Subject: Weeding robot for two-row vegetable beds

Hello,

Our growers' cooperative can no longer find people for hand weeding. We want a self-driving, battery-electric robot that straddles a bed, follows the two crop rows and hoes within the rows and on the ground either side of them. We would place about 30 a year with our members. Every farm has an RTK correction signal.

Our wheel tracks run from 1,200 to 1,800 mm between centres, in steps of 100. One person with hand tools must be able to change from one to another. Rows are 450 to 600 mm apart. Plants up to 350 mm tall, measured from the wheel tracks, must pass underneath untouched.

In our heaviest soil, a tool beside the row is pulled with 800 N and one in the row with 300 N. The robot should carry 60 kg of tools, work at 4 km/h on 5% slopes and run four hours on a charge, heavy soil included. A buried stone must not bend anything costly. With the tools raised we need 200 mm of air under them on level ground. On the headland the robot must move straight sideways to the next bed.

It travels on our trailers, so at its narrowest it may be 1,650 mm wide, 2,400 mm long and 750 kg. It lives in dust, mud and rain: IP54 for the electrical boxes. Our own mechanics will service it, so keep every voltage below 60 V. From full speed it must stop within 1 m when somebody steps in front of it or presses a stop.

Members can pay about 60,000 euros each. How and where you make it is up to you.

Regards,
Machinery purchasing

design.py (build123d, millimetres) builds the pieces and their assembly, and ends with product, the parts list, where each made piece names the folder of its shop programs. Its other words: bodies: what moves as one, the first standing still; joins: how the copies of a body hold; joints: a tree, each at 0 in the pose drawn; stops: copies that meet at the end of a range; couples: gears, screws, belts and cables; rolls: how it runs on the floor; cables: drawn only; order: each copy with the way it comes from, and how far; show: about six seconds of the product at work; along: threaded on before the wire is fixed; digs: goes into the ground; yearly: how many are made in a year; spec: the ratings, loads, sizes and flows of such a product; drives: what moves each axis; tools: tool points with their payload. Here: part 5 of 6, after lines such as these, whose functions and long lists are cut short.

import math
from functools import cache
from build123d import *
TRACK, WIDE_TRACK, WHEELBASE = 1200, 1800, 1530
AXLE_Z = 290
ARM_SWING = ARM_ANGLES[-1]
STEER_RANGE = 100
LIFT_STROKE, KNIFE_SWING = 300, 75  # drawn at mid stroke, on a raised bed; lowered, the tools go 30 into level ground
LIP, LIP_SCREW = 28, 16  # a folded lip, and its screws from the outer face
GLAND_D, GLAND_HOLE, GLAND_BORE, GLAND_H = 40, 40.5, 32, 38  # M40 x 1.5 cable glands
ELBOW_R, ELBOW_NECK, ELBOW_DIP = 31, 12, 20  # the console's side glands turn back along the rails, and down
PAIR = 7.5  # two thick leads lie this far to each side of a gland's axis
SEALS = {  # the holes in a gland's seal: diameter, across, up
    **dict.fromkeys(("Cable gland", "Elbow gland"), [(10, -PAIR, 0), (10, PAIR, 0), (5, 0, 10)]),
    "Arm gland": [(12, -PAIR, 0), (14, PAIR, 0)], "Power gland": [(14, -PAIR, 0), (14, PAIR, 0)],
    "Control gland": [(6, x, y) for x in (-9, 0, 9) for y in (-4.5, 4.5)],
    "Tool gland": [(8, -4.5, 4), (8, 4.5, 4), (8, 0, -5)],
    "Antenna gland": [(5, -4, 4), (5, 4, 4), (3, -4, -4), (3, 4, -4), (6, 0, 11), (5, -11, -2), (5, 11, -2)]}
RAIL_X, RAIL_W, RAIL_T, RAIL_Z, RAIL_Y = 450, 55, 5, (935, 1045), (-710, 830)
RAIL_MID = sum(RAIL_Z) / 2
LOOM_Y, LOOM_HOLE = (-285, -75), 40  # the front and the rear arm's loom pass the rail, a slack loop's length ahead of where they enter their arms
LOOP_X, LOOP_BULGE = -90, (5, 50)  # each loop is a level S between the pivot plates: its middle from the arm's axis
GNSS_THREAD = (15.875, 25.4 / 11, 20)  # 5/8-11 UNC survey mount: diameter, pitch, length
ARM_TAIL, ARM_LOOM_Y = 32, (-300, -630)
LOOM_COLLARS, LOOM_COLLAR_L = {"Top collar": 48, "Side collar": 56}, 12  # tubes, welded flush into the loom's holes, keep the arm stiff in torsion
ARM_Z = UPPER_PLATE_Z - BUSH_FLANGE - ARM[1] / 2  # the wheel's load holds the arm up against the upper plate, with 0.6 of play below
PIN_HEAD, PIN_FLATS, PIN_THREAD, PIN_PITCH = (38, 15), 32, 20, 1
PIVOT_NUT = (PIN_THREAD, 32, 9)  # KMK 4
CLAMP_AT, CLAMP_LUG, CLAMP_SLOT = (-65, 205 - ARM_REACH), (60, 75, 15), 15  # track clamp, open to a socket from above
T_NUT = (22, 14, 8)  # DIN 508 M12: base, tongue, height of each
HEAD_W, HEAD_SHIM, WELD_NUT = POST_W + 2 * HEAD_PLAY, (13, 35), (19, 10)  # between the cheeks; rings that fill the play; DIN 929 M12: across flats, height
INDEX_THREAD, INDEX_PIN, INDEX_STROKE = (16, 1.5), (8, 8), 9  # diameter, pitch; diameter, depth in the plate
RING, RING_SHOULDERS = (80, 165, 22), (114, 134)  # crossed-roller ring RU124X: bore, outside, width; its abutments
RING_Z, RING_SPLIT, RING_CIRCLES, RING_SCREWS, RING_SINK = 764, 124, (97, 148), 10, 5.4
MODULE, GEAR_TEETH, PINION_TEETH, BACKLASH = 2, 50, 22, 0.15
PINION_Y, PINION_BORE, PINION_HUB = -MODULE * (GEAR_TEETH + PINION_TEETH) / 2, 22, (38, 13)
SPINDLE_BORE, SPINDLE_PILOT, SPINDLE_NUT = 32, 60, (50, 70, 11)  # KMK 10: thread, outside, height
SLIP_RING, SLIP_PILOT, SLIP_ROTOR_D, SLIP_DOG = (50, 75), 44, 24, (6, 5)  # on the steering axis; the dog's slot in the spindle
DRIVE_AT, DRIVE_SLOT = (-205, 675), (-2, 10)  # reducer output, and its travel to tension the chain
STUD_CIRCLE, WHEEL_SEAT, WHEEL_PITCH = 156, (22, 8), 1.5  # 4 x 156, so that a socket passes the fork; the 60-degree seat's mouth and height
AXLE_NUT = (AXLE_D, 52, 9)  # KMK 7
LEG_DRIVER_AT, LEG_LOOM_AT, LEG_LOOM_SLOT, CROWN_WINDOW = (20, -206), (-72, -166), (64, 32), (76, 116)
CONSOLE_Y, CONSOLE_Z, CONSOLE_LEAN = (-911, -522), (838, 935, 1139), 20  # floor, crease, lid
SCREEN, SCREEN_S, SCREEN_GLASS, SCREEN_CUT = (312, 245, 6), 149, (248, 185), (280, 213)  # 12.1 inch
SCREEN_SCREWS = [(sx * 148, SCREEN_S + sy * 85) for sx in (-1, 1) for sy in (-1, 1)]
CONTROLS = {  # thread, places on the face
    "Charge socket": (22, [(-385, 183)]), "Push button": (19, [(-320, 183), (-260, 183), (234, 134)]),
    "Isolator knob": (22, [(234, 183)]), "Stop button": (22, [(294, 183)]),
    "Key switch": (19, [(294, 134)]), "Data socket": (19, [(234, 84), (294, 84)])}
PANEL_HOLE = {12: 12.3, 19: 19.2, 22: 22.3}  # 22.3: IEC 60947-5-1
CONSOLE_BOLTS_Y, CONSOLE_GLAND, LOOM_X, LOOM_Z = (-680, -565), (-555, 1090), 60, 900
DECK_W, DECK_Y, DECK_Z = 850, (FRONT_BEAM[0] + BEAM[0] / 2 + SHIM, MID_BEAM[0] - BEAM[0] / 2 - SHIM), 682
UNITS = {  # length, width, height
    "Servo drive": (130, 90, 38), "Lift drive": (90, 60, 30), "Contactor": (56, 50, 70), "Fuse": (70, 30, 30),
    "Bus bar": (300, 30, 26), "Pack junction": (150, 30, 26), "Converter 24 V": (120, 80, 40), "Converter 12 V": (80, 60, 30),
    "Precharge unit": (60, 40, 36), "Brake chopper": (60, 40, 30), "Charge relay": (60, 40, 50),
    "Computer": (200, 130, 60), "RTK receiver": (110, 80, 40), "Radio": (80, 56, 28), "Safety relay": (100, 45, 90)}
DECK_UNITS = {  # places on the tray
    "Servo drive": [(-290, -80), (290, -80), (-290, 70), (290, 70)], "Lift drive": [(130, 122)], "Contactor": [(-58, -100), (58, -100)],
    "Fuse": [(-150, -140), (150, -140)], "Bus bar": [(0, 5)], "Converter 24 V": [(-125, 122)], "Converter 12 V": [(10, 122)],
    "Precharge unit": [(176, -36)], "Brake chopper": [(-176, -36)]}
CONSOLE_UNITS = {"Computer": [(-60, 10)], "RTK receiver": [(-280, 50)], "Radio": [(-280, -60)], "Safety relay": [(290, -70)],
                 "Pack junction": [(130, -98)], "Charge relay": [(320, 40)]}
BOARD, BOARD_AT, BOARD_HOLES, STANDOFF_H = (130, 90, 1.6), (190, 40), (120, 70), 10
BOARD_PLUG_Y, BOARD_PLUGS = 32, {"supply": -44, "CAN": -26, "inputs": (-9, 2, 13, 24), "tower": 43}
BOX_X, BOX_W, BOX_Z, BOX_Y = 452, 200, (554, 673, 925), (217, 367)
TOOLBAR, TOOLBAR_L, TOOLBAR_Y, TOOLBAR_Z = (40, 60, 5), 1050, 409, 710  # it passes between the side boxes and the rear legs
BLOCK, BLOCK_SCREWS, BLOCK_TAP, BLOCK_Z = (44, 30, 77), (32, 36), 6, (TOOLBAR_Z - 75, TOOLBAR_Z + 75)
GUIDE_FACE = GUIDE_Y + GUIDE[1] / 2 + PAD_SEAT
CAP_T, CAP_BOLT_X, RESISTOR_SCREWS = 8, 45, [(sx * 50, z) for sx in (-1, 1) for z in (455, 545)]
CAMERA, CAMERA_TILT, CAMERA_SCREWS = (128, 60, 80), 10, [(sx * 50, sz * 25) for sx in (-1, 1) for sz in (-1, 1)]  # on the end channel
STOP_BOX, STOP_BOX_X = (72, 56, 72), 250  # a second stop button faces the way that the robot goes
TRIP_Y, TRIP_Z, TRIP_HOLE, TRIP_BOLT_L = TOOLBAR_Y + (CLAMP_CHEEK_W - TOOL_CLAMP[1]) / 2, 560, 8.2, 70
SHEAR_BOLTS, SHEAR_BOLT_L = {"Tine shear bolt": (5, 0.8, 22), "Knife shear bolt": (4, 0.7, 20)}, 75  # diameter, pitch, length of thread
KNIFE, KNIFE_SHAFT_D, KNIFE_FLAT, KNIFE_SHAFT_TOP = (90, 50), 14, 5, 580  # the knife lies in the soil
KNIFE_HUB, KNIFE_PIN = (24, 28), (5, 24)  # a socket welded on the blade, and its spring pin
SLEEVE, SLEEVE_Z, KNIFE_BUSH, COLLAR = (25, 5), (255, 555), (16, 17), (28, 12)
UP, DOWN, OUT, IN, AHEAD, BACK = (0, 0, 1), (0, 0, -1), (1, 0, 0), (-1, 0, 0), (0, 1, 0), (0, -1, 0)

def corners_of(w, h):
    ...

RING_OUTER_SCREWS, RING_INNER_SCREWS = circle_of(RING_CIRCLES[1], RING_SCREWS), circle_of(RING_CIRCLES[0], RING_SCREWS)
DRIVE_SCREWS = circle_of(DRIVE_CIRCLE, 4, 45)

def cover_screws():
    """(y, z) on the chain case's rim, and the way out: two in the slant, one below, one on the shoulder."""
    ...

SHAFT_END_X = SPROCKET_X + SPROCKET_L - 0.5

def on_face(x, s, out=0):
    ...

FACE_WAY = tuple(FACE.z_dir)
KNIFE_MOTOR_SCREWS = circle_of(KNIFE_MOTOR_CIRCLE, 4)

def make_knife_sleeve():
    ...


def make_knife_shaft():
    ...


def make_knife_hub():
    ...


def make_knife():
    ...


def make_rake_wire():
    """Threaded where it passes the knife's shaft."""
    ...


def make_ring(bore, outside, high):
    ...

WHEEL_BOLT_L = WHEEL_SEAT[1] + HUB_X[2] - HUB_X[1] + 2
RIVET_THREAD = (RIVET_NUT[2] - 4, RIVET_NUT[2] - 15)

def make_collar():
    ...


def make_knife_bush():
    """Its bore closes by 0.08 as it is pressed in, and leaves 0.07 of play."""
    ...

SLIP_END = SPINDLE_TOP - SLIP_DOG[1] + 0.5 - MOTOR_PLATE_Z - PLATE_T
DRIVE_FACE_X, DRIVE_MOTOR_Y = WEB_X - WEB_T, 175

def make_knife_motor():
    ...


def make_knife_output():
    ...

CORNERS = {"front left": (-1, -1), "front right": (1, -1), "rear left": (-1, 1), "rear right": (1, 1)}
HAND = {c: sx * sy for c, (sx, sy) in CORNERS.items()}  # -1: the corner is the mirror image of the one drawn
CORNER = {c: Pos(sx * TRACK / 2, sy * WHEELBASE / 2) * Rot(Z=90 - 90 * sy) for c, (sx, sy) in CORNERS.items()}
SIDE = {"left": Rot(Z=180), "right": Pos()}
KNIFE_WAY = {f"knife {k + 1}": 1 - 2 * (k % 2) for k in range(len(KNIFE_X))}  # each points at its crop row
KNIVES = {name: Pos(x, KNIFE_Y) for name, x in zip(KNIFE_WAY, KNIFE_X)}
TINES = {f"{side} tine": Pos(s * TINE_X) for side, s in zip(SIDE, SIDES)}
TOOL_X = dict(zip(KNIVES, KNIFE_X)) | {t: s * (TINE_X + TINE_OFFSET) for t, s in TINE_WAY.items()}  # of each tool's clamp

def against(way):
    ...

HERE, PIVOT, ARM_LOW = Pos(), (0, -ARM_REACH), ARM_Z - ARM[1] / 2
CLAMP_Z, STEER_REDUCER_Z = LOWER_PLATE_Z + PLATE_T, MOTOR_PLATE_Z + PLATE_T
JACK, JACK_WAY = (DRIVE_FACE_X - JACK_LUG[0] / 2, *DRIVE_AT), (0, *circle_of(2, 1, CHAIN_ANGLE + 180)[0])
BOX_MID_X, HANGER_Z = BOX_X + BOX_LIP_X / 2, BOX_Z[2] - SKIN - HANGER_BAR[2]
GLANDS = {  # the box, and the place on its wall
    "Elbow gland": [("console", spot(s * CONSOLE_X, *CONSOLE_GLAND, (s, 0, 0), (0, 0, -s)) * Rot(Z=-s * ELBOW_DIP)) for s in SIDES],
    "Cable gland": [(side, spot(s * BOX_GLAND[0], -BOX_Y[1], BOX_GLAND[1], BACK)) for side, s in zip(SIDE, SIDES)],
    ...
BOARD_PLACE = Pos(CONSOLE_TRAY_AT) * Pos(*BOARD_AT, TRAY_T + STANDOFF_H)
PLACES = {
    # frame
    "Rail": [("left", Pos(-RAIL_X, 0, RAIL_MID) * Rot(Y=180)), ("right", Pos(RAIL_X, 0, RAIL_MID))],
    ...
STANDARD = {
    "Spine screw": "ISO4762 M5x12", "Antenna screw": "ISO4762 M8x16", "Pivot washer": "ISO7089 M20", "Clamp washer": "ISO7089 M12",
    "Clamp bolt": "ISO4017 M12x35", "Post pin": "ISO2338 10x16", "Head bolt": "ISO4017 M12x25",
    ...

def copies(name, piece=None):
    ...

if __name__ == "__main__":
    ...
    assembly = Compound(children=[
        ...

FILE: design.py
        *copies("Knife sleeve", make_knife_sleeve()),  # Knife sleeve
        *copies("Knife bush", make_knife_bush()),  # Knife bush
        *copies("Knife motor", make_knife_motor()),  # Knife motor
        *copies("Knife motor screw"),  # Knife motor screw
        *copies("Knife output", make_knife_output()),  # Knife output
        *copies("Knife shaft", make_knife_shaft()),  # Knife shaft
        *copies("Knife clip"),  # Knife clip
        *copies("Knife collar", make_collar()),  # Knife collar
        *copies("Collar screw"),  # Collar screw
        *copies("Knife", make_knife()),  # Knife
        *copies("Knife hub", make_knife_hub()),  # Knife hub
        *copies("Knife pin", make_ring(3, KNIFE_PIN[0] + 0.04, KNIFE_PIN[1])),  # Knife pin
        *copies("Rake wire", make_rake_wire()),  # Rake wire
        *copies("Rake nut"),  # Rake nut
    ])


# ---------------------------------------------------------------- Product
WHITE, ORANGE, BLACK, ZINC = "#e9ecef paint", "#ee5420 paint", "black paint", "zinc steel"
S235, S355, SHEET, ALU_SHEET, ALU = "mild steel S235", "structural steel S355", "steel DC01", "aluminium 5052-H32", "aluminium 6061-T6"
MADE = {
    (S235, WHITE): ["Rail", "End channel", "Front beam", "Mid beam", "Beam knee", "Lower plate", "Upper plate", "Plate spacer", "Guide post", "Rail pad",
                    "Guide plate", "Lift bar", "Spine", "Spine tail", "Spine post", "Spine leg", "Spine foot", "Pivot boss", "Arm gusset",
                    "Arm rib", "Clamp lug", "Steering flange", "Head cheek", "Motor plate", "Gear guard", "Hood foot", "Hood pillar", "Crown", "Fork bar",
                    "Jack lug", "Inner web", "Inner rim R", "Inner rim L", "Fork rib", "Knee rib", "Rear rim R", "Rear rim L", "Carriage plate",
                    "Centre stalk", "Ram lug"],
    (S355, WHITE): ["Arm R", "Arm L", *LOOM_COLLARS, "Head post", "Stop lug", "Outer web R", "Outer web L", "Front rim R", "Front rim L", "Toolbar",
                    "Carriage web", "Tool clamp", "Clamp cheek", "Clamp strap", "Tine stalk", "Tine foot", "Tine strap"],
    (ALU_SHEET, WHITE): ["Hood wall", "Hood roof", "Cover plate", "Upper band", "Lower band", "Nose cover", "Tail cover R", "Tail cover L", "Tail cheek"],
    (ALU, WHITE): ["Antenna post"],
    (SHEET, ORANGE): ["Console face", "Console lid", "Hump cheek"],
    (ALU_SHEET, ORANGE): ["Console tub", "Console back", "Deck tub", "Deck end", "Deck rim", "Deck lid", "Deck apron", "Side box", "Box back", "Box door",
                          "Hanger bar"],
    ("aluminium 6063-T6", ORANGE): ["Battery runner"],
    (S235, ORANGE): ["Mast", "Mast cap", "Top bracket"],
    (S235, BLACK): ["Knife holder", "Bearing housing"],
    (S355, BLACK): ["Knife sleeve", "Knife fin"],
    (S355, "steel"): ["Knife hub"],
    (S235, ZINC): ["Ram spacer"],
    (ALU, "aluminium"): ["Console tray", "Deck tray", "Tie bar", "Box spacer"],
    (SHEET, ZINC): ["Battery strap"],
    ("steel C45", "blackened steel"): ["Spindle", "Hub"],
    ("alloy steel 42CrMo4", "blackened steel"): ["Steering gear", "Steering pinion", "Axle", "Pivot pin", "Knife shaft"],  # bar bought quenched and tempered
    ("alloy steel 42CrMo4", BLACK): ["Tine"],
    ("wear steel 450 HB", "steel"): ["Sweep", "Knife"],
    ("stainless steel 304", "stainless steel"): ["Rake wire"],
    ("phosphor bronze", "bronze"): ["Pivot bush"],
    ("rubber EPDM", "black rubber"): ["Battery pad"],
    ("FR4", "green plastic"): ["IO board"]}


def thread(d, pitch, start, end, male=False):
    return {"male": male, "d": d, "pitch": pitch, "from": list(start), "to": list(end)}


def tapped(d, pitch, points, start, end):
    return [thread(d, pitch, (x, y, start), (x, y, end)) for x, y in points]


def bought(name, finish, grams, material="steel", threads=()):
    return {"bought": name, "finish": finish, "material": material, "grams": grams, **({"threads": list(threads)} if threads else {})}


def neck(d, length=12, pitch=1):
    return [thread(d, pitch, (0, 0, 0), (0, 0, -length), male=True)]


def seal_sizes(seal):
    sizes = [d for d, *_ in seal]
    return " and ".join(f"{sizes.count(d)} x {d}" for d in sorted(set(sizes), reverse=True))


CENTRE = [(0, 0)]
STEER_UNIT = "servo gearmotor 48 V 600 W 3000 rpm, 40:1 planetary gearbox, multi-turn absolute encoder, IP65"
WHEEL_UNIT = ("servo gearmotor 48 V 1.5 kW, 3.18 N m and 36 A to 4500 rpm, 9.2 V per 1000 rpm, 80:1 right-angle planetary gearbox, "
              "shaft ISO 14 6 x 26 x 32, 24 V spring brake 3.2 N m with hand release, 1024-line encoder, IP65")
SLIP_UNIT = "slip ring 60 V, 2 x 40 A and 8 signal rings, with a plug on top and flying leads, IP65"
KNIFE_UNIT = ("flat servo gearmotor 48 V 100 W with built-in CAN drive, 24 V logic supply, safe torque off and absolute encoder, "
              "50:1 planetary gearbox, hollow output, IP65")
INDEX_UNIT, STOP_UNIT = "index plunger M16 x 1.5 with an 8 mm pin and a rest position", "22 mm emergency stop button, two NC contacts 24 V 6 A"
LIFT_UNIT = "linear actuator 48 V 120 W, 3 kN, 300 stroke, self-locking screw, potentiometer and end switches, IP66"
SLEWING_UNIT, BEARING_UNIT = "sealed crossed-roller slewing bearing RU124X, 80 x 165 x 22", "sealed spherical roller bearing BS2-2206, 30 x 62 x 25"
RAIL_UNIT, WHEEL = "size 20 linear guide, 540 long, with two sealed blocks", "wheel 23 x 5.70-12: tubeless lug tyre on a 4 x 156 steel rim with cone seats"
TOWER, PANEL = "tower light 24 V 5 W, three LED tiers and buzzer, folding foot", "12.1-inch touch monitor 12 V 15 W, IP65 front"
BOUGHT = {
    "GNSS antenna": bought("dual-frequency GNSS survey antenna, 5/8-11 mount, TNC", "white plastic", 400, "ASA",
                           tapped(*GNSS_THREAD[:2], CENTRE, 0, GNSS_THREAD[2] + 3)),
    "Clamp nut": bought("T-slot nut DIN 508 M12 x 14", "blackened steel", 35, threads=tapped(12, 1.75, CENTRE, T_NUT[2], -T_NUT[2])),
    "Slewing outer ring": bought(SLEWING_UNIT, "blackened steel", 1480),
    "Slewing inner ring": bought(SLEWING_UNIT, "blackened steel", 1130, threads=tapped(5, 0.8, RING_INNER_SCREWS, 0, RING[2])),
    "Head shim": bought("shim washer 13 x 35 x 0.5, or another thickness to suit the gap", "stainless steel", 3, "stainless steel"),
    "Head nut": bought("hexagon weld nut DIN 929 M12", WHITE, 14, threads=tapped(12, 1.75, CENTRE, 0, WELD_NUT[1])),
    "Index plunger": bought(INDEX_UNIT, "stainless steel", 50, "stainless steel", neck(INDEX_THREAD[0], CLAMP_LUG[2] - 0.5, INDEX_THREAD[1])),
    "Index pin": bought(INDEX_UNIT, "black plastic", 30, "stainless steel"),
    "Slip ring": bought(SLIP_UNIT, "aluminium", 280, "aluminium"),
    "Slip ring rotor": bought(SLIP_UNIT, "aluminium", 110, "aluminium"),
    "Grommet": bought("open rubber grommet 40 x 32 for a 12 mm wall", "black rubber", 10, "rubber EPDM"),
    "Rail grommet": bought("open rubber grommet 40 x 32 for a 5 mm wall", "black rubber", 7, "rubber EPDM"),
    "Slot grommet": bought("rubber edge trim for a 10 mm plate, 165 long", "black rubber", 5, "rubber EPDM"),
    **{name: bought(f"self-adhesive closed-cell EPDM foam tape 6 x 3, {length} long", "black rubber", round(length / 350), "foam")
       for name, length in (("Console gasket", 2800), ("Deck gasket", 2400), ("Door gasket", 1900))},
    "Rivet nut": bought("closed-end rivet nut M5 with a seal under its head", "stainless steel", 4, "stainless steel",
                        tapped(5, 0.8, CENTRE, *RIVET_THREAD)),
    "Box washer": bought("bonded sealing washer 8.4 x 24 x 2", ZINC, 6),
    "Gear key": bought("parallel key DIN 6885 A 16x10x36", "steel", 41),
    "Hub key": bought("parallel key DIN 6885 A 10x8x40", "steel", 24),
    "Wheel bolt": bought("wheel bolt M12 x 1.5 with a 60-degree cone, class 10.9", "blackened steel", 45,
                         threads=[thread(12, WHEEL_PITCH, (0, 0, -WHEEL_SEAT[1]), (0, 0, -WHEEL_BOLT_L), male=True)]),
    "Console shim": bought("spacer washer 8.4 x 32 x 3, or thinner ones to suit the gap", ZINC, 18),
    "Deck shim": bought("spacer washer 5.3 x 20 x 3, or thinner ones to suit the gap", ZINC, 7),
    "Spindle nut": bought("shaft nut with locking insert KMK 10, M50 x 1.5", "steel", 140, threads=tapped(SPINDLE_NUT[0], 1.5, CENTRE, 0, SPINDLE_NUT[2])),
    "Pivot nut": bought("shaft nut with locking insert KMK 4, M20 x 1", "steel", 30, threads=tapped(PIN_THREAD, PIN_PITCH, CENTRE, 0, PIVOT_NUT[2])),
    "Axle nut": bought("shaft nut with locking insert KMK 7, M35 x 1.5", "steel", 70, threads=tapped(AXLE_NUT[0], 1.5, CENTRE, 0, AXLE_NUT[2])),
    "Steering reducer": bought(STEER_UNIT, "aluminium", 2700),
    "Steering motor": bought(STEER_UNIT, "black paint", 1700),
    "Steering output": bought(STEER_UNIT, "steel", 200),
    "Bearing outer ring": bought(BEARING_UNIT, "steel", 140),
    "Bearing inner ring": bought(BEARING_UNIT, "steel", 200),
    "Spacer ring": bought("ground spacer ring 30 x 38 x 4", "steel", 13),
    "Wheel rim": bought(WHEEL, "silver paint", 4500),
    "Tyre": bought(WHEEL, "#2c2a28 rubber", 7500, "rubber NR"),
    "Wheel reducer": bought(WHEEL_UNIT, "aluminium", 7500, threads=tapped(8, 1.25, DRIVE_SCREWS, DRIVE_FACE_X, DRIVE_FACE_X - 18)),
    "Wheel motor": bought(WHEEL_UNIT, "black paint", 4000),
    "Wheel output": bought(WHEEL_UNIT, "steel", 500, threads=tapped(8, 1.25, CENTRE, SHAFT_END_X, SHAFT_END_X - 18)),
    "Motor sprocket": bought("sprocket ISO 606 10B-2, 13 teeth, hardened, splined bore ISO 14 6 x 26 x 32", "steel", 450),
    "Wheel sprocket": bought("sprocket ISO 606 10B-2, 17 teeth, hardened, 1-inch hexagon bore", "steel", 920),
    "End washer": bought("shaft end washer 8.4 x 38 x 3", ZINC, 25),
    "Chain": bought("duplex roller chain ISO 606 10B-2, lubricated for life, 70 links", "blackened steel", 2000),
    "Wheel drive": bought("servo drive 48 V 40 A, 80 A peak, 24 V logic supply, CAN, quick stop, safe torque off, brake switch, IP65",
                          "black paint", 600, "aluminium"),
    "Screen": bought(PANEL, "#23272e paint", 2300, "aluminium", tapped(4, 0.7, [(x, s - SCREEN_S) for x, s in SCREEN_SCREWS], 0, 5)),
    "Screen glass": bought(PANEL, "#66758c plastic", 110, "glass"),
    "Charge socket": bought("capped charge socket 58 V 30 A with pilot contacts, IP67", "#2d55b4 plastic", 45, "PA6", neck(22)),
    "Push button": bought("19 mm metal push button 24 V 2 A, IP67", "stainless steel", 25, "stainless steel", neck(19)),
    "Isolator knob": bought("22 mm rotary knob with panel gasket for a single-hole isolator, IP65", "#9c1f2e plastic", 30, "PA6", neck(22)),
    "Isolator": bought("battery isolator switch 60 V 300 A, single-hole mounting", "black plastic", 170, "PA6", tapped(22, 1, CENTRE, 0, 14)),
    **{name: bought(STOP_UNIT, "#b8323c plastic", 60, "PA6", neck(22)) for name in ("Stop button", "End stop button")},
    "Stop box": bought("enclosure for one 22 mm stop button, IP66", "yellow plastic", 130, "PC",
                       [thread(22, 1, (0, STOP_BOX[1], 0), (0, STOP_BOX[1] - 14, 0))]),
    "Scanner": bought("outdoor safety laser scanner 24 V 7 W, 4 m protective field, two safety outputs, on a wedge bracket, IP67", "yellow paint", 1200,
                      "aluminium"),
    "Key switch": bought("capped key switch 24 V 2 A, IP67", "black plastic", 35, "PA6", neck(19)),
    "Data socket": bought("capped data socket (USB, Ethernet), IP67", "black plastic", 30, "PA6", neck(19)),
    **{f"Panel nut M{d}": bought(f"panel nut M{d} x 1", "brass", round(0.37 * d), "brass", tapped(d, 1, CENTRE, 0, 4)) for d in PANEL_HOLE},
    "Tower base": bought(TOWER, "white plastic", 220, "ABS", neck(22, 14)),
    "Green lamp": bought(TOWER, "#14b850 plastic", 45, "PC"),
    "Amber lamp": bought(TOWER, "#f07c22 plastic", 45, "PC"),
    "Red lamp": bought(TOWER, "#c81e3c plastic", 45, "PC"),
    "Tower cap": bought(TOWER, "white plastic", 12, "ABS"),
    "Whip antenna": bought("4G whip antenna on a magnet foot", "black plastic", 45, "magnet"),
    "Radio antenna": bought("UHF bulkhead antenna for the remote control", "black plastic", 20, "TPE", neck(12, 10)),
    **{name: bought(f"{'elbow ' * ('Elbow' in name)}cable gland M40 x 1.5, IP68, with a seal for {seal_sizes(seal)} mm",
                    "black plastic", 55, "PA6", neck(GLAND_D, 9, 1.5))
       for name, seal in SEALS.items()},
    "Blind plug": bought("venting screw plug M40 x 1.5", "black plastic", 18, "PA6", neck(GLAND_D, 9, 1.5)),
    "Gland nut": bought("gland lock nut M40 x 1.5", "black plastic", 5, "PA6", tapped(GLAND_D, 1.5, CENTRE, 0, 4)),
    "Servo drive": bought("servo drive 48 V 20 A, 50 A peak, 24 V logic supply, CAN, quick stop, safe torque off", "black paint", 500, "aluminium"),
    "Lift drive": bought("DC motor drive 48 V 10 A, 24 V logic supply, CAN, enable input", "black paint", 200, "aluminium"),
    "Contactor": bought("DC contactor 48 V 250 A, 24 V coil, with mirror contact", "black plastic", 430, "PA6"),
    "Precharge unit": bought("precharge module 48 V: 10 ohm resistor and relay; at 90 % it passes the 24 V to the contactor's coil", "black plastic", 110, "PA6"),
    "Brake chopper": bought("brake chopper 48 V 40 A, switching at 59 V", "black paint", 120, "aluminium"),

    "Brake resistor": bought("braking resistor 1.5 ohm 300 W, 2.4 kW for 5 s, with thermal switch, IP65", "aluminium", 900, "aluminium",
                             [thread(6, 1, (x, 0, z), (x, 12, z)) for x, z in RESISTOR_SCREWS]),
    "Fuse": bought("fuse holder 58 V, with a 200 A main or a 10 A control fuse", "black plastic", 80, "PA6"),
    "Bus bar": bought("covered two-pole distribution block 48 V 250 A with branch fuses, and terminals for logic supply, CAN and stop line",
                      "red plastic", 650, "PA6"),
    "Pack junction": bought("covered two-pole junction block 48 V 250 A, with a 40 A fuse for the charge lead", "red plastic", 300, "PA6"),
    "Charge relay": bought("DC relay 60 V 50 A, its coil fed by the charger's pilot, with a mirror contact", "black plastic", 130, "PA6"),
    "Converter 24 V": bought("DC-DC converter 48 V to 24 V 10 A, three outputs fused at 5 A", "aluminium", 450, "aluminium"),
    "Converter 12 V": bought("DC-DC converter 48 V to 12 V 10 A", "aluminium", 260, "aluminium"),
    "Computer": bought("fanless navigation computer 12 V 40 W, CAN, Ethernet, 4G, IP67", "dark grey paint", 1900, "aluminium"),
    "RTK receiver": bought("dual-antenna RTK receiver with IMU, 12 V 4 W", "dark grey paint", 400, "aluminium"),
    "Radio": bought("remote-control receiver with CAN and stop contacts, 24 V 1 W", "black plastic", 120, "ABS"),
    "Safety relay": bought("two-channel safety relay 24 V 2 W for four safety devices, two instant and four delayed 6 A contacts",
                           "yellow plastic", 260, "PA6"),
    "Standoff": bought("hexagon standoff M3 x 10, male and female", "brass", 2, "brass",
                       neck(3, 5, 0.5) + tapped(3, 0.5, CENTRE, STANDOFF_H, STANDOFF_H - 7)),
    "Battery": bought("lithium iron phosphate battery 48 V 80 Ah, 100 A, 200 A for 10 s, with handles, 125 A fuse, thermistor, "
                      "and protection board with shunt and CAN", "#243a5e paint", 31000, "ABS"),
    "Camera": bought("stereo colour and near-infrared camera 12 V 6 W, IP67", "black paint", 650, "aluminium",
                     [thread(6, 1, (x, 0, z), (x, 12, z)) for x, z in CAMERA_SCREWS]),
    "Guide rail": bought(RAIL_UNIT, "steel", 1190),
    "Guide block": bought(RAIL_UNIT, "steel", 320, threads=[thread(5, 0.8, (x, BLOCK[1], z), (x, BLOCK[1] - BLOCK_TAP, z))
                                                            for x, z in corners_of(*BLOCK_SCREWS)]),
    "Lift actuator": bought(LIFT_UNIT, "black paint", 4100, "aluminium"),
    "Lift rod": bought(LIFT_UNIT, "stainless steel", 600),
    "Knife bush": bought("flanged polymer plain bush 14 x 16 x 17", "dark grey plastic", 2, "acetal (POM)"),
    "Trip bolt": bought(f"hexagon bolt M8 x {TRIP_BOLT_L} to ISO 4017, class 10.9", ZINC, 28, threads=neck(8, TRIP_BOLT_L, 1.25)),
    **{name: bought(f"socket cap screw M{d} x {SHEAR_BOLT_L} to ISO 4762, class 8.8 and no other, {SHEAR_BOLT_L - length} of plain shank", ZINC, d * d // 2,
                    threads=[thread(d, pitch, (0, 0, length - SHEAR_BOLT_L), (0, 0, -SHEAR_BOLT_L), male=True)])
       for name, (d, pitch, length) in SHEAR_BOLTS.items()},
    "Knife motor": bought(KNIFE_UNIT, "black paint", 1100, "aluminium", tapped(5, 0.8, KNIFE_MOTOR_SCREWS, 0, 12)),
    "Knife output": bought(KNIFE_UNIT, "steel", 80),
    "Knife collar": bought("shaft collar DIN 705 A 14", ZINC, 42,
                           threads=[thread(6, 1, (COLLAR[0] / 2, 0, COLLAR[1] / 2), (KNIFE_SHAFT_D / 2, 0, COLLAR[1] / 2))]),
    "Knife pin": bought("slotted spring pin ISO 8752 5 x 24", "blackened steel", 2, "spring steel")}
BLACK_SCREWS = ("Head bolt", "Tie screw", "Bearing bolt", "Clamp bolt", "Console screw", "Resistor screw", "Sweep bolt", "Post pin")


def screw_finish(name):
    """The covers' button heads are stainless; the other screws are plated, bright or black."""
    return "blackened steel" if name in BLACK_SCREWS else "stainless steel" if STANDARD[name].startswith("ISO7380") else ZINC


def of(name, tag=None, pick=slice(None)):
    """The names of a piece's copies: all, or those of one corner, side or unit. A name without R or L takes the corner's hand."""
    if name not in PLACES:
        name += " R" if HAND[tag] > 0 else " L"
    return [f"{name}-{k + 1}" for k, (owner, _) in enumerate(PLACES[name]) if tag in (None, owner)][pick]


def one(name, tag=None, k=0):
    return of(name, tag)[k]


def all_of(names, tag=None):
    return [copy for name in names for copy in of(name, tag)]


def place_of(copy):
    name, _, number = copy.rpartition("-")
    return PLACES[name][int(number) - 1][1]


def listed(vector):
    return [round(v, 4) + 0 for v in vector]


def in_corner(c, x, y, z):
    return listed((CORNER[c] * Pos(HAND[c] * x, y, z)).position)


def way_in_corner(c, way):
    return listed(Vector(in_corner(c, *way)) - CORNER[c].position)


FIRST, SECOND = slice(0, 1), slice(1, 2)
INNER, OUTER = (slice(0, 1), slice(0, 2), slice(0, 4)), (slice(1, 2), slice(2, 4), slice(4, 8))  # of a leg's 2, 4 or 8 copies
ON_ARM = ["Arm", "Pivot boss", "Pivot bush", "Grommet", "Head post", "Arm gusset", "Arm rib", "Clamp lug", "Clamp washer", "Clamp bolt", "Clamp nut",
          "Post pin", "Head shim", "Head bolt", "Head nut", "Steering flange", "Head cheek", "Motor plate", "Slip ring", "Slip ring screw", "Gear guard",
          "Hood foot", "Hood pillar", "Slewing outer ring", "Ring screw", "Stop screw", "Plug screw", "Steering reducer", "Steering motor",
          "Steering screw", "Hood wall", "Hood roof", "Hood screw", *LOOM_COLLARS, "Index plunger"]
ON_LEG = ["Crown", "Slewing inner ring", "Spindle", "Slip ring rotor", "Gear key", "Steering gear", "Spindle nut", "Stop lug", "Slot grommet",
          "Spindle screw", "Crown screw", "Fork bar", "Inner web", "Inner rim R", "Inner rim L", "Fork rib", "Outer web", "Front rim", "Rear rim",
          "Tail cover", "Tail cheek", "Tie bar", "Tie screw", "Bearing housing", "Bearing outer ring", "Bearing bolt", "Bearing nut", "Wheel reducer",
          "Wheel motor", "Reducer washer", "Reducer screw", "Jack lug", "Jack screw", "Jack nut", "Chain", "Wheel drive", "Drive screw", "Cover plate",
          "Upper band", "Lower band", "Cover washer", "Cover screw", "Nose cover", "Nose screw", "Tail screw", "Knee rib"]
ON_WHEEL = ["Axle", "Bearing inner ring", "Spacer ring", "Hub key", "Hub", "Axle nut", "Wheel rim", "Tyre", "Wheel bolt", "Wheel sprocket"]
ON_LIFT = ["Toolbar", "Guide block", "Carriage plate", "Carriage web", "Carriage screw", "Centre stalk", "Ram lug", "Lift rod", "Ram washer",
           "Lower ram bolt", "Tool clamp", "Clamp cheek", "Clamp strap", "Clamp screw", "Trip bolt", "Trip nut", "Tine shear bolt", "Tine shear nut",
           "Knife shear bolt", "Knife shear nut", "Tine stalk", "Tine foot", "Tine", "Tine bolt", "Tine nut", "Sweep", "Sweep bolt", "Sweep nut",
           "Knife holder", "Knife fin", "Knife sleeve", "Knife bush", "Knife motor", "Knife motor screw", "Tine strap"]
ON_KNIFE = ["Knife shaft", "Knife output", "Knife clip", "Knife collar", "Collar screw", "Knife", "Knife hub", "Knife pin", "Rake wire", "Rake nut"]

bodies = {"frame": of("Rail"), "lift": all_of(ON_LIFT) + of("Ram nut", "lower"), **{k: all_of(ON_KNIFE, k) for k in KNIVES}}
joints = [{"name": "tool lift", "type": "slide", "on": "frame", "moves": "lift", "at": [0, GUIDE_FACE, TOOLBAR_Z], "axis": list(UP),
           "range": [-LIFT_STROKE / 2, LIFT_STROKE / 2]}]
# The lift has no brake of its own: its screw locks itself
drives = [{"joint": "tool lift", "by": ["Lift actuator-1", "Lift rod-1"], "rated": 3000, "peak": 3600, "speed": 15, "brake": True}]
couples, stops = [], []


def hinge(name, on, moves, at, axis, **more):
    joints.append({"name": name, "type": "hinge", "on": on, "moves": moves, "at": at, "axis": list(axis), **more})


for k, way in KNIFE_WAY.items():
    hinge(f"{k} swing", "lift", k, listed((KNIVES[k] * Pos(Z=SLEEVE_Z[1])).position), (0, 0, -way), range=[0, KNIFE_SWING])
    drives.append({"joint": f"{k} swing", "by": [one("Knife motor", k), one("Knife output", k)], "rated": 14, "peak": 35, "speed": 360})  # 0.32 N m x 50 x 0.9

for c in CORNERS:
    plate = one("Lower plate", c.split()[1])
    bodies |= {f"{c} arm": all_of(ON_ARM, c), f"{c} plunger": of("Index pin", c), f"{c} leg": all_of(ON_LEG, c),
               f"{c} pinion": all_of(["Steering output", "Steering pinion", "Pinion screw"], c),
               f"{c} wheel": all_of(ON_WHEEL, c) + of("End washer", c, slice(1, 3)) + of("End screw", c, slice(1, 3)),
               f"{c} sprocket": all_of(["Wheel output", "Motor sprocket"], c) + [one("End washer", c), one("End screw", c)]}
    # To set the track, slacken the clamp and draw the plunger. The wheel, turned across, rolls the arm to the track chosen on the screen, where the
    # plunger drops in, and the clamp is tightened again. The hole gives the arm's angle, and so the steering's zero, within 0.05 degrees.
    joints.append({"name": f"{c} index", "type": "slide", "on": f"{c} arm", "moves": f"{c} plunger",
                   "at": listed(place_of(one("Index pin", c)).position), "axis": list(UP), "range": [0, INDEX_STROKE],
                   "holds_by": all_of(["Index pin", "Index plunger"], c)})
    hinge(f"{c} track", "frame", f"{c} arm", in_corner(c, *PIVOT, ARM_Z), (0, 0, -HAND[c]), range=[0, round(ARM_SWING, 1)],
          holds_by=[one("Clamp lug", c), plate], after={f"{c} index": INDEX_STROKE})
    stops += [{"joint": f"{c} track", "at": at, "between": [one("Clamp nut", c), plate]} for at in (0, round(ARM_SWING, 1))]
    hinge(f"{c} steering", f"{c} arm", f"{c} leg", in_corner(c, 0, 0, RING_Z + RING[2] / 2), UP, range=[-STEER_RANGE, STEER_RANGE])
    hinge(f"{c} steering shaft", f"{c} arm", f"{c} pinion", in_corner(c, 0, PINION_Y, STEER_REDUCER_Z), UP)
    hinge(f"{c} axle", f"{c} leg", f"{c} wheel", in_corner(c, 0, 0, AXLE_Z), IN)
    hinge(f"{c} drive shaft", f"{c} leg", f"{c} sprocket", in_corner(c, DRIVE_FACE_X, *DRIVE_AT), IN)
    couples += [{"follows": f"{c} steering shaft", "drive": f"{c} steering", "ratio": -GEAR_TEETH / PINION_TEETH,
                 "between": [one("Steering pinion", c), one("Steering gear", c)]},
                {"follows": f"{c} drive shaft", "drive": f"{c} axle", "between": [one("Motor sprocket", c), one("Wheel sprocket", c)],
                 "belt": one("Chain", c)}]
    # Steering: 1.91 N m x 40 x 50/22 x 0.9. Wheel: 3.18 N m x 80 x 17/13 x 0.9; it travels at 5.4 km/h, 5200 rpm, where the motor's own voltage is 48.
    # The heaviest hoeing asks 250 N m of each wheel (2,800 N of draft and a tenth of the weight), and 290 up 5 degrees. The drive's limit sets the peak.
    drives += [{"joint": f"{c} steering", "by": [one("Steering motor", c), one("Steering output", c)], "rated": 156, "peak": 312, "speed": 198},
               {"joint": f"{c} axle", "by": [one("Wheel motor", c), one("Wheel output", c)], "rated": 299, "peak": 400, "speed": 298, "brake": True}]


def joined(how, first, others):
    return [[first, other, how] for other in others]


def paired(how, firsts, others):
    return [[a, b, how] for a, b in zip(firsts, others)]


# Welds are MIG fillets, but for the TIG seams of covers and boxes. Rivet nuts are crimped; foam tape sticks by its own glue.
joins = (joined("weld", "Spine-1", ["Spine tail-1", "Spine post-1"]) + joined("weld", "Spine tail-1", ["Spine leg-1"])
         + paired("weld", ["Spine post-1", "Spine leg-1"], of("Spine foot"))
         + joined("weld", "Mid beam-1", all_of(["Guide plate", "Beam knee"])) + paired("weld", of("Guide plate"), of("Guide post"))
         + joined("weld", "Lift bar-1", of("Guide post")) + joined("weld", "Mast cap-1", ["Mast-1", "Top bracket-1"])
         + joined("weld", "Console face-1", ["Console lid-1", *of("Hump cheek")]) + joined("weld", "Console tub-1", of("Console back"))
         + joined("weld", "Deck tub-1", all_of(["Deck end", "Deck rim"])) + joined("weld", "Deck rim-1", of("Deck end"))
         + joined("weld", "Toolbar-1", all_of(["Carriage web", "Centre stalk"])) + joined("weld", "Centre stalk-1", of("Ram lug"))
         + paired("weld", of("Carriage web"), of("Carriage plate")) + paired("weld", of("Guide post"), of("Rail pad"))
         + paired("weld", of("Tine stalk"), of("Tine foot"))
         + joined("crimp", "Console tub-1", of("Rivet nut", "console")) + joined("crimp", "Deck rim-1", of("Rivet nut", "deck"))
         + joined("glue", "Console tub-1", of("Console gasket")) + joined("glue", "Deck rim-1", of("Deck gasket"))
         + joined("magnet", "Console lid-1", of("Whip antenna")))
for side in SIDE:
    joins += joined("weld", one("Rail", side), ["End channel-1", "Front beam-1", "Mid beam-1", *all_of(["Lower plate", "Upper plate", "Beam knee"], side)])
    joins += joined("snap", one("Rail", side), of("Rail grommet", side))
    joins += joined("weld", one("Plate spacer", side), all_of(["Lower plate", "Upper plate"], side))
    joins += joined("weld", one("Side box", side), all_of(["Box back", "Battery runner"], side))
    joins += joined("weld", one("Box back", side), of("Hanger bar", side)) + joined("glue", one("Box back", side), of("Battery pad", side))
    for nut in of("Rivet nut", side):
        x, _, z = place_of(nut).position
        joins.append([one("Box back" if abs(x) < BOX_MID_X or z > BOX_Z[2] - LIP else "Side box", side), nut, "crimp"])
for tool in TOOL_X:
    joins += joined("weld", one("Tool clamp", tool), of("Clamp cheek", tool))
for k in KNIVES:
    n = lambda *names: all_of(names, k)
    joins += joined("weld", one("Knife sleeve", k), n("Knife holder", "Knife fin")) + joined("weld", one("Knife holder", k), n("Knife fin"))
    joins += joined("press", one("Knife sleeve", k), n("Knife bush")) + joined("snap", one("Knife clip", k), n("Knife shaft"))
    joins += joined("weld", one("Knife", k), n("Knife hub")) + joined("press", one("Knife pin", k), n("Knife hub", "Knife shaft"))
for c in CORNERS:
    n = lambda *names: all_of(names, c)
    joins += joined("weld", one("Arm", c), n("Pivot boss", *LOOM_COLLARS, "Head post", "Arm gusset", "Arm rib", "Clamp lug"))
    joins += joined("weld", one("Head post", c), n("Arm gusset", "Arm rib", "Head nut")) + joined("press", one("Head post", c), n("Post pin"))
    joins += joined("press", one("Pivot boss", c), n("Pivot bush")) + joined("press", one("Axle", c), n("Bearing inner ring", "Hub"))
    joins += joined("weld", one("Crown", c), n("Stop lug")) + joined("snap", one("Crown", c), n("Slot grommet"))
    joins += paired("snap", n(*LOOM_COLLARS), n("Grommet")) + joined("weld", one("Knee rib", c), n("Outer web", "Front rim"))
    joins += joined("weld", one("Steering flange", c), n("Head cheek", "Gear guard", "Hood foot"))
    joins += joined("weld", one("Motor plate", c), n("Head cheek")) + paired("weld", n("Head cheek"), n("Hood pillar"))
    joins += joined("weld", one("Hood wall", c), of("Hood roof", c)) + joined("weld", one("Tail cover", c), of("Tail cheek", c))
    joins += paired("glue", [one("Front rim" if at[0] > 0 else "Rear rim", c) for at, _ in cover_screws()], of("Cover washer", c))
    joins += joined("weld", one("Cover plate", c), all_of(["Upper band", "Lower band"], c))
    joins += joined("weld", one("Inner web", c), all_of(["Inner rim R", "Inner rim L", "Fork rib"], c) + of("Fork bar", c, FIRST))
    joins += joined("weld", one("Outer web", c), all_of(["Front rim", "Rear rim", "Jack lug"], c) + of("Fork bar", c, SECOND))


# ---- Order of assembly
def put(names, way=None, travel=60):
    names = [names] if isinstance(names, str) else names
    return [{"put": names, **({"from": list(way), "travel": travel} if way else {})}]


def each(names, way, travel=60):
    return [step for name in names for step in put(name, way, travel)]


def along_axis(names, travel=None, sign=1, through=()):
    """Screws, nuts and fittings go in along their own axes; those that point one way share a step. Inside a box they come through its opening first."""
    ways = {}
    for name in names:
        ways.setdefault(tuple(listed(place_of(name).z_axis.direction * sign)), []).append(name)
    length = lambda name: float((STANDARD.get(name.rpartition("-")[0], "") + "x15").split("x")[1]) + 5
    if through:
        return [{"put": batch, "path": [listed(Vector(way) * travel), *map(listed, through)]} for way, batch in ways.items()]
    return [step for way, batch in ways.items() for step in put(batch, way, travel or length(batch[0]))]


def group(name, steps, way, travel):
    return [{"group": name, "steps": steps}, *put("@" + name, way, travel)]


def glands(tag, *through):
    return along_axis(all_of(GLANDS, tag)) + along_axis(of("Gland nut", tag), 60, through=through)


def corner_steps(c):
    n, to = lambda name, pick=slice(None): of(name, c, pick), lambda way: way_in_corner(c, way)
    fit = lambda name, pick=slice(None), travel=None: along_axis(n(name, pick), travel)
    bearing = lambda end: put(n("Bearing outer ring", end[0]) + n("Bearing inner ring", end[0]), to(OUT if end is OUTER else IN))
    housing = lambda end: fit("Bearing housing", end[0], 60) + fit("Bearing bolt", end[2]) + fit("Bearing nut", end[2])
    right, left = listed(CORNER[c].x_axis.direction), listed(-CORNER[c].x_axis.direction)

    arm = (put(n("Arm")) + put(n("Pivot boss"), UP, 90) + along_axis(all_of(LOOM_COLLARS, c)) + put(n("Head post"), to(AHEAD))
           + put(n("Arm gusset"), DOWN, 130) + put(n("Arm rib", slice(0, 2)), left)
           + put(n("Arm rib", slice(2, 4)), right) + put(n("Clamp lug"), to(IN)) + fit("Head nut")
           + along_axis(n("Post pin"), 20, -1) + along_axis(n("Pivot bush"), 30, -1) + fit("Grommet"))
    spindle = (put(n("Spindle")) + put(n("Slewing outer ring") + n("Slewing inner ring"), UP, 90) + put(n("Gear key"), right)
               + put(n("Steering gear"), UP) + put(n("Spindle nut"), UP))
    outer_fork = (put(n("Outer web")) + each(n("Front rim") + n("Rear rim") + n("Fork bar", SECOND) + n("Knee rib"), to(OUT), 80)
                  + put(n("Jack lug"), to(IN)) + bearing(OUTER) + housing(OUTER))
    inner_fork = put(n("Inner web")) + each(all_of(["Inner rim R", "Inner rim L", "Fork rib"], c) + n("Fork bar", FIRST), to(IN)) + housing(INNER)
    wheel = (put(n("Axle")) + put(n("Hub key"), to(AHEAD)) + put(n("Hub"), to(IN), 140) + put(n("Axle nut"), to(IN), 90)
             + fit("Spacer ring", FIRST, 35) + bearing(INNER)
             + fit("End washer", slice(2, 3)) + fit("End screw", slice(2, 3)) + put(n("Wheel rim") + n("Tyre"), to(IN), 200) + fit("Wheel bolt"))
    cover = put(n("Cover plate")) + each(n("Upper band") + n("Lower band"), to(IN))
    module = (put(n("Steering flange")) + put(n("Hood foot"), UP) + put(n("Head cheek"), UP) + put(n("Gear guard"), UP)
              + put(n("Motor plate"), to(AHEAD), 180) + put(n("Hood pillar"), UP) + fit("Stop screw") + fit("Plug screw")
              + group(f"{c} spindle", spindle, DOWN, 90) + fit("Ring screw")
              + put(n("Slip ring") + n("Slip ring rotor"), UP, 340) + fit("Slip ring screw")
              + group(f"{c} crown", put(n("Crown")) + put(n("Stop lug"), UP, 20) + fit("Slot grommet") + put(n("Wheel drive"), UP)
                      + fit("Drive screw"), DOWN, 60) + fit("Spindle screw")
              + group(f"{c} outer fork", outer_fork, to(OUT), 100) + fit("Crown screw", OUTER[1])
              + put(all_of(["Wheel reducer", "Wheel motor", "Wheel output"], c), to(IN), 260) + fit("Reducer washer") + fit("Reducer screw")
              + group(f"{c} tensioner", put(n("Jack screw")) + along_axis(n("Jack nut"), 30, -1), to(JACK_WAY), 30)
              + group(f"{c} wheel set", wheel, to(IN), 260) + put(n("Tie bar"), to(IN), 200) + fit("Tie screw", OUTER[1])
              + group(f"{c} inner fork", inner_fork, to(IN), 100) + fit("Crown screw", INNER[1]) + fit("Tie screw", INNER[1])
              + fit("Spacer ring", SECOND, 40) + put(n("Motor sprocket") + n("Wheel sprocket"), to(OUT))
              + fit("End washer", slice(0, 2)) + fit("End screw", slice(0, 2))
              + [{"put": n("Chain"), "in_place": "wound"}] + fit("Cover washer") + group(f"{c} chain cover", cover, to(OUT), 40) + fit("Cover screw")
              + group(f"{c} tail", put(n("Tail cover")) + put(n("Tail cheek"), to(IN)), to(IN), 260) + fit("Tail screw")
              + put(n("Nose cover"), to(AHEAD), 90) + fit("Nose screw"))
    gearmotor = put(all_of(["Steering reducer", "Steering motor", "Steering output"], c)) + put(n("Steering pinion"), DOWN) + fit("Pinion screw")
    return (group(f"{c} swing arm", arm, to(OUT), 160) + put(n("Pivot pin"), UP, 125) + fit("Pivot washer") + fit("Pivot nut")
            + put(n("Clamp nut"), DOWN, 20) + fit("Clamp washer", travel=120) + fit("Clamp bolt", travel=120)
            + put(n("Index plunger") + n("Index pin"), UP, 120)
            + group(f"{c} module", module, to(AHEAD), 400) + put(n("Head shim"), to(BACK), 70) + fit("Head bolt", travel=26)
            + group(f"{c} gearmotor", gearmotor, UP, 350) + fit("Steering screw"))


def hood_steps(c):
    return group(f"{c} hood", put(of("Hood wall", c)) + put(of("Hood roof", c), UP), UP, 360) + along_axis(of("Hood screw", c))


def side_frame(side, way):
    return group(f"{side} side", put(of("Rail", side)) + put(of("Lower plate", side), way) + put(of("Plate spacer", side), UP)
                 + put(of("Upper plate", side), UP), way, 60)


def box_steps(side, way):
    n = lambda name: of(name, side)
    door, (lower, upper) = Vector(way) * 220, n("Battery strap")
    back = put(n("Box back")) + put(n("Hanger bar"), DOWN)
    box = (put(n("Side box")) + put(n("Battery runner"), UP, 400)
           + [{"group": f"{side} back", "steps": back}, {"put": [f"@{side} back"], "path": [[-way[0], 0, 1], [0, 0, 400]]}]
           + along_axis(n("Rivet nut"), 40, through=[(0, 0, 50), door]) + glands(side, (0, 0, -30), door) + put(n("Battery pad"), way, 220)
           + along_axis(n("Box end screw")) + along_axis(n("Box end nut"), 60, through=[(0, 0, 50), door]))
    return (group(f"{side} box", box, way, 220) + put(n("Box spacer"), way, 150) + along_axis(n("Box washer"), 55, through=[door])
            + along_axis(n("Box screw"), 60, through=[door]) + put(n("Battery"), way, 220)
            + [{"put": [lower], "path": [[28 * way[0], 0, 0], [0, 0, 60], listed(door)]}] + put(upper, way, 210) + along_axis(n("Strap screw"), 220)
            + put(n("Door gasket"), way) + put(n("Box door"), way) + along_axis(n("Door screw")))


def tool_steps(tool, steps, kind):
    """The clamp goes onto the toolbar first; the tool is hung in it there, as it is in the field. The nuts are held up, and the bolts run into them."""
    n = lambda *names: all_of(names, tool)
    clamp = put(n("Tool clamp")) + put(n("Clamp cheek")[0], IN) + put(n("Clamp cheek")[1], OUT)
    return (group(f"{tool} clamp", clamp, DOWN, 60) + put(n("Clamp strap"), UP) + along_axis(n("Clamp screw")) + group(f"{tool} unit", steps, AHEAD, 100)
            + put(n("Trip nut", f"{kind} shear nut"), BACK, 50) + along_axis(n("Trip bolt", f"{kind} shear bolt"), SHEAR_BOLT_L + 2))


def tine_steps(t):
    n = lambda *names: all_of(names, t)
    return tool_steps(t, put(n("Tine foot")) + put(n("Tine stalk"), UP) + put(n("Tine"), DOWN) + put(n("Tine strap"), BACK, 80)
                      + along_axis(n("Tine bolt")) + along_axis(n("Tine nut")) + put(n("Sweep"), DOWN)
                      + along_axis(n("Sweep bolt")) + along_axis(n("Sweep nut")), "Tine")


def knife_steps(k):
    n, way = lambda name, pick=slice(None): of(name, k, pick), (KNIFE_WAY[k], 0, 0)
    unit = (put(n("Knife sleeve")) + put(n("Knife holder"), UP) + put(n("Knife fin", FIRST), IN) + put(n("Knife fin", SECOND), OUT)
            + along_axis(n("Knife bush"), 20, -1) + put(n("Knife shaft"), DOWN, 340) + put(n("Knife clip"), IN, 30)
            + put(n("Knife collar"), DOWN, 140) + along_axis(n("Collar screw"))
            + group(f"{k} blade", put(n("Knife")) + put(n("Knife hub"), UP), DOWN, 60) + along_axis(n("Knife pin"), 30, -1)
            + group(f"{k} rake", put(n("Rake wire")) + put(n("Rake nut", SECOND), way, 40), against(way), 40) + along_axis(n("Rake nut", FIRST)))
    screws = [{"put": [screw], "path": [[0, 0, -60], listed(Vector(at) * 4)]} for screw, at in zip(n("Knife motor screw"), KNIFE_MOTOR_SCREWS)]
    return tool_steps(k, unit + put(n("Knife motor") + n("Knife output"), UP, 60) + screws, "Knife")


def tray_steps(tray, units, tag):
    return put(tray) + put(all_of(units), UP) + along_axis(of("Unit screw", tag))


toolbar = (put("Toolbar-1") + put(of("Carriage web"), BACK) + put(of("Carriage plate"), BACK) + put("Centre stalk-1", DOWN)
           + put(of("Ram lug"), BACK, 130))
console_cover = (put("Console face-1") + put("Console lid-1", AHEAD, 140) + put("Hump cheek-1", IN) + put("Hump cheek-2", OUT)
                 + put(["Screen-1", "Screen glass-1"], FACE_WAY) + along_axis(of("Screen screw")) + along_axis(all_of(CONTROLS), 55)
                 + along_axis(of("Isolator"), 25)
                 + put(all_of(["Tower base", "Green lamp", "Amber lamp", "Red lamp", "Tower cap"]), UP) + put("Radio antenna-1", UP)
                 + along_axis(all_of(["Panel nut M19", "Panel nut M22", "Panel nut M12"]), 50) + glands("lid"))
spine = (put("Spine-1") + put("Spine tail-1", AHEAD) + put(["Spine post-1", "Spine leg-1"], DOWN) + put(of("Spine foot"), DOWN)
         + put(of("Antenna post"), UP) + along_axis(of("Antenna screw"), 130))
mast = put("Mast cap-1") + put("Mast-1", DOWN) + put("Top bracket-1", UP) + put("Brake resistor-1", AHEAD, 110) + along_axis(of("Resistor screw"))
hidden = [screw for screw in of("Rail screw") if any(abs(place_of(screw).position.Z - z) < BLOCK[2] / 2 for z in BLOCK_Z)]
order = (put(["Mid beam-1", "Front beam-1", "End channel-1"]) + side_frame("left", IN) + side_frame("right", OUT) + put(of("Beam knee"), UP)
         + group("portal", put("Lift bar-1") + put(of("Guide post"), AHEAD) + put(of("Rail pad"), AHEAD) + put(of("Guide plate"), BACK, 260), AHEAD, 90)
         + [{"group": "mast", "steps": mast}, {"put": ["@mast"], "path": [[0, 7, 0], [0, 0, 650]]}]
         + along_axis(of("Mast bolt")) + along_axis(of("Mast nut"), 70) + along_axis(of("Cap screw"))
         + [step for k in range(2) for step in put([of("Guide rail")[k], *of("Guide block")[2 * k:2 * k + 2]], AHEAD)]
         + [step | {"aside": {slider: [0, 0, 60] for slider in of("Guide block")}} for step in along_axis(hidden, 90)]
         + along_axis([screw for screw in of("Rail screw") if screw not in hidden], 90)
         + put(["Lift actuator-1", "Lift rod-1"], AHEAD, 100) + put(of("Ram spacer"), UP) + along_axis(["Upper ram bolt-1"])
         + along_axis(of("Ram nut", "upper"), 25)
         + group("toolbar", toolbar, AHEAD, 200) + along_axis(of("Carriage screw")) + put(of("Ram washer")[:2], DOWN)
         + put(of("Ram washer")[2:], DOWN) + along_axis(["Lower ram bolt-1"]) + along_axis(of("Ram nut", "lower"), 25)
         + [step for t in TINES for step in tine_steps(t)] + [step for k in KNIVES for step in knife_steps(k)]
         + put("Camera-1", AHEAD) + along_axis(of("Camera screw"), 70) + put(["Scanner-1", "Stop box-1"], AHEAD)
         + along_axis(all_of(["Ear screw", "End stop button"]), 55) + [step for c in CORNERS for step in corner_steps(c)]
         + along_axis(of("Rail grommet"), 40)
         + group("deck", put("Deck tub-1") + put("Deck end-1", IN) + put("Deck end-2", OUT) + put("Deck rim-1", UP)
                 + along_axis(of("Rivet nut", "deck")) + put("Deck gasket-1", UP)
                 + glands("deck", (0, -25, 0), (0, 0, 200))
                 + along_axis(of("Arm gland"), 60, through=[(0, -25, 0), (0, 0, 200)]) + along_axis(of("Gland nut", "deck end"))
                 + group("power tray", tray_steps("Deck tray-1", DECK_UNITS, "deck"), UP, 400) + along_axis(of("Tray screw", "deck")), DOWN, 400)
         + put(of("Deck shim"), UP, 100) + along_axis(of("Deck screw"), 45, through=[(0, 0, 200)]) + box_steps("left", IN) + box_steps("right", OUT)
         + group("console", put("Console tub-1") + put("Console back-1", AHEAD) + along_axis(of("Rivet nut", "console"))
                 + put(of("Console gasket"), FACE_WAY) + glands("console")
                 + group("control tray", tray_steps("Console tray-1", CONSOLE_UNITS, "console") + put(of("Standoff"), UP) + put("IO board-1", UP)
                         + along_axis(of("Board screw")), UP, 320)
                 + along_axis(of("Tray screw", "console")), BACK, 450)
         + put(of("Console shim"), DOWN, 80) + along_axis(of("Console bolt"), 55, through=[(0, 0, 200)]) + along_axis(of("Console nut"))
         + [{"group": "console cover", "steps": console_cover}, {"put": ["@console cover"], "path": [[0, -1, 0], [0, 0, 320]]}]
         + along_axis(of("Console screw")) + put(of("Whip antenna"), UP)
         + [{"put": ["Deck apron-1"], "path": [[0, 0, 5], [0, 10, 0], [0, 0, 180]]}, {"put": ["Deck lid-1"], "path": [[0, 0, 65], [1200, 0, 0]]}]
         + along_axis(all_of(["Lid screw", "Apron screw"]))
         + group("spine", spine, UP, 60) + along_axis(of("Spine screw")) + put(of("GNSS antenna"), UP)
         + [step for c in CORNERS for step in hood_steps(c)])

# Rails, all below 60 V and apart from the frame, so that no earth is needed
#   48 V, 200 A   two 80 Ah packs (125 A fuse, 25 mm2 each) > pack junction > isolator > 200 A fuse > two contactors in series > fused bus bar; 50 mm2.
#                 All rated loads together take 194 A; the drives' current limits hold all peaks together to 310 A for 3 s (the packs give 400 A for 10 s).
#                 The first contactor closes, the precharge unit fills the drives' capacitors through 10 ohm, and only then closes the second.
#                 No logic hangs on this bus: with 1 W of chopper and bleeders it passes 90 % in half a second, and settles at 99 %.
#                 The chopper turns what the motors feed back into heat in the braking resistor, when the packs are full or cut off.
#   24 V, 10 A    10 A fuse, ahead of the contactors > converter > three 5 A fuses; 0.75 mm2: safety relay, scanner and radio; IO board, and through
#                 it the tower light; the logic and encoders of all 13 drives (3 W each, 1.7 A), by the bus bar's terminals and each drive's supply lead
#   12 V, 10 A    10 A fuse > converter: computer, and through it screen, RTK receiver and camera; 1.5 mm2
#   charge        58 V, 30 A from the console's socket > charge relay > 40 A fuse in the pack junction; 2 x 6 mm2. Only the charger's pilot closes the
#                 relay, so the pins are dead without it; a plug in the socket, or a closed relay, opens the safety relay's loop
#   stop line     24 V from the safety relay: quick stop, and through its delayed contacts two safe-torque-off channels and the brakes' only feed, 2 A;
#                 5 x 0.5 mm2 to the bus bar's terminals, and on to every drive in its supply lead
# Loads
#   wheel motor, brake, encoder (4 x 28 A, 37 A peak)     wheel drive on the crown, by the motor lead (36 A, 48 A peak; 3 x 6 mm2); fed by the leg lead
#                                                         (2 x 4 mm2, 30 A slow fuse; logic supply, CAN and stop line on the eight signal rings),
#                                                         which runs through the arm and plugs into a slip ring on the steering axis
#   steering motor, encoder (4 x 16 A, 32 A peak)         servo drive in the deck (2 x 2.5 mm2, 20 A fuse), by the steering lead (3 x 2.5 mm2, signal pair)
#   knife motor, encoder (4 x 2.5 A, 6.5 A peak)          built-in drive; from the bus bar by the knife lead (2 x 0.75 mm2, 5 A fuse), looped for the lift's stroke
#   lift actuator, potentiometer, end switches (3 A)      lift drive on the bus bar (5 A fuse), by the lift lead
#   both stop buttons, scanner, the radio's stop          safety relay > quick stop at once: the drives brake into the packs, from 5.4 km/h in 0.6 s and
#   contacts, charge pilot, reset button                  0.5 m. After 0.8 s, whatever the bus or the software does, the contactors open, the motors lose
#                                                         their torque and the spring brakes close. A motor that still turns then gives 48 V at most.
#   key, start, pause, the relay's signal, tower light    IO board > computer; screen, data sockets, camera, 4G whips > computer; GNSS antennas > RTK receiver
#   the radio's sticks, all drives, both packs            CAN > computer. Each pack reports its charge, current and trips; each knife its torque, whose
#                                                         loss shows a sheared bolt and halts the run
# Range: the packs' 8.2 kWh last 1.6 h at the heaviest hoeing, and about 4 h at the 700 N of draft that shallow hoeing takes
# Heat: the deck's units lose about 80 W, through their tray to the 1.5 m2 of the sealed tub, which runs 10 K above the air
cables = []


def rounded(d, *way):
    """Body, point and direction along the corners of a way, rounded to over three diameters. A body's name among them carries the corners that follow."""
    body, corners = "frame", []
    for item in way:
        if isinstance(item, str):
            body = item
        else:
            corners.append((body, Vector(*item)))
    runs = [(b - a).normalized() for (_, a), (_, b) in zip(corners, corners[1:])]
    through = [(*corners[0], runs[0])]
    for (body, corner), before, after in zip(corners[1:], runs, runs[1:]):
        back = 3.1 * d * math.tan(math.radians(before.get_angle(after) / 2))
        through += [(body, corner - before * back, before)] + [(body, corner + after * back, after)] * (back > 0.01)
    return [*through, (*corners[-1], runs[-1])]

def cable(d, through):
    cables.append({"d": d, "finish": "black rubber", "through": [[body, listed(at), listed(run)] for body, at, run in through]})


def lead(d, *way):
    cable(d, rounded(d, *way))


def terminal(unit, k, x, up, d):
    """From a unit's terminals, x from their middle, out by the bend of a lead d thick, and up to that height."""
    at, out = PLACES[unit][k][1].position + Vector(x, UNITS[unit][1] / 2 + 8, 15), 3.3 * d
    return [tuple(at), (at.X, at.Y + out, at.Z), (at.X, at.Y + out, up)]


def jumper(d, start, end, up):
    lead(d, *terminal(*start, up, d), *terminal(*end, up, d)[::-1])


def behind(name, k=0, depth=30, aside=0):
    """From a control's contacts, back into the console."""
    x, s = CONTROLS[name][1][k]
    return [on_face(x + aside, s, -depth), on_face(x + aside, s, -depth - 55)]


def board_plug(x, up):
    at = BOARD_PLACE.position
    return [(at.X + x, at.Y + BOARD_PLUG_Y, up), (at.X + x, at.Y + BOARD_PLUG_Y, at.Z + BOARD[2])]


def to_deck(x, dz):
    return [(x, CONSOLE_Y[1] - 60, LOOM_Z + dz), (x, DECK_Y[0] + 55, LOOM_Z + dz)]


def control_way(hole):
    """From console to deck through that hole of the control glands."""
    _, across, up = SEALS["Control gland"][hole]
    return to_deck(LOOM_X + across, up)


def arm_lead(c, d, s, in_deck, in_head):
    """From the deck to a steering head, as the loom's lower (s = -1) or upper lead. The deck's gland grips it. Between rail and arm it lies in
    the slack loop, one bend of which opens as the arm swings out: at the front the one next to the arm, at the rear the one next to the rail."""
    at, arm, sy = lambda *points: [in_corner(c, *p) for p in points], f"{c} arm", CORNERS[c][1]
    (top_y, side_y), bulge, thickest = ARM_LOOM_Y, LOOP_BULGE[sy > 0], max(SEALS["Arm gland"])[0]
    rail_x, gland, collar = RAIL_X - TRACK / 2, (sy * LOOM_Y[sy > 0] - WHEELBASE / 2, RAIL_MID + s * PAIR), (side_y, ARM_Z + s * PAIR)
    loop = at((rail_x, *gland), (LOOP_X + bulge, *gland), (LOOP_X - bulge, *collar), (PAIR, *collar))
    points = rounded(thickest, *loop)
    slack = [(arm, *point[1:]) for point in points[2:5]] if sy > 0 else [*points[1:3], (arm, *points[4][1:])]
    in_arm = at((s * PAIR, top_y, collar[1] - 10), (s * PAIR, top_y, 1068), (s * PAIR, -235, 1106), *in_head)
    cable(d, rounded(d, *in_deck, *at((-265, *gland)), loop[0]) + slack + rounded(d, arm, *loop[2:], *in_arm)[1:])


for c, (sx, sy) in CORNERS.items():
    at, drive = lambda *points: [in_corner(c, *p) for p in points], (sx > 0) + 2 * (sy > 0)
    slot_x, slot_y = LEG_LOOM_AT
    slot_way = lambda x, y: at((x, slot_y + 27, 729), (x, slot_y - 27, 765), (x, y, 765), (LEG_DRIVER_AT[0] - UNITS["Servo drive"][1] / 2 - 8, y, 765))
    arm_lead(c, 12, -1, [*terminal("Servo drive", drive, -sx * 30, 800, 12), (sx * 300, LOOM_Y[sy > 0], 880)],
             [(-6, -192, 1106), (0, -145, 1058), (0, PINION_Y - 44, 1058)])
    arm_lead(c, 14, 1, terminal("Bus bar", 0, sx * (90 + sy * 7.5), 900 + sy * 15, 14),
             [(10, -175, 1106), (42, -112, 1085), (42, -25, 1050), (0, 0, 975), (0, 0, STEER_REDUCER_Z + SLIP_RING[1])])
    lead(10, f"{c} leg", *at((0, 0, STEER_REDUCER_Z + SLIP_END), (0, 0, 729), (slot_x + 7, -105, 729)), *slot_way(slot_x + 7, -236))
    lead(12, f"{c} leg", *at((-47, 70, DRIVE_AT[1]), (-47, 20, DRIVE_AT[1]), (slot_x - 5, -60, 729)), *slot_way(slot_x - 5, -248))
    jumper(10, ("Bus bar", 0, sx * (64 + sy * 5.5)), ("Servo drive", drive, sx * 20), 790 + sy * 10)


def through_elbow(sx, across, up):
    """Into the console by its side gland, through that hole of the seal."""
    place, corner = PLACES["Elbow gland"][sx > 0][1], ELBOW_NECK + ELBOW_R - up
    return [tuple((place * Pos(across, y, z)).position) for y, z in ((ELBOW_R + GLAND_H + 8, corner), (up, corner), (up, -65))]
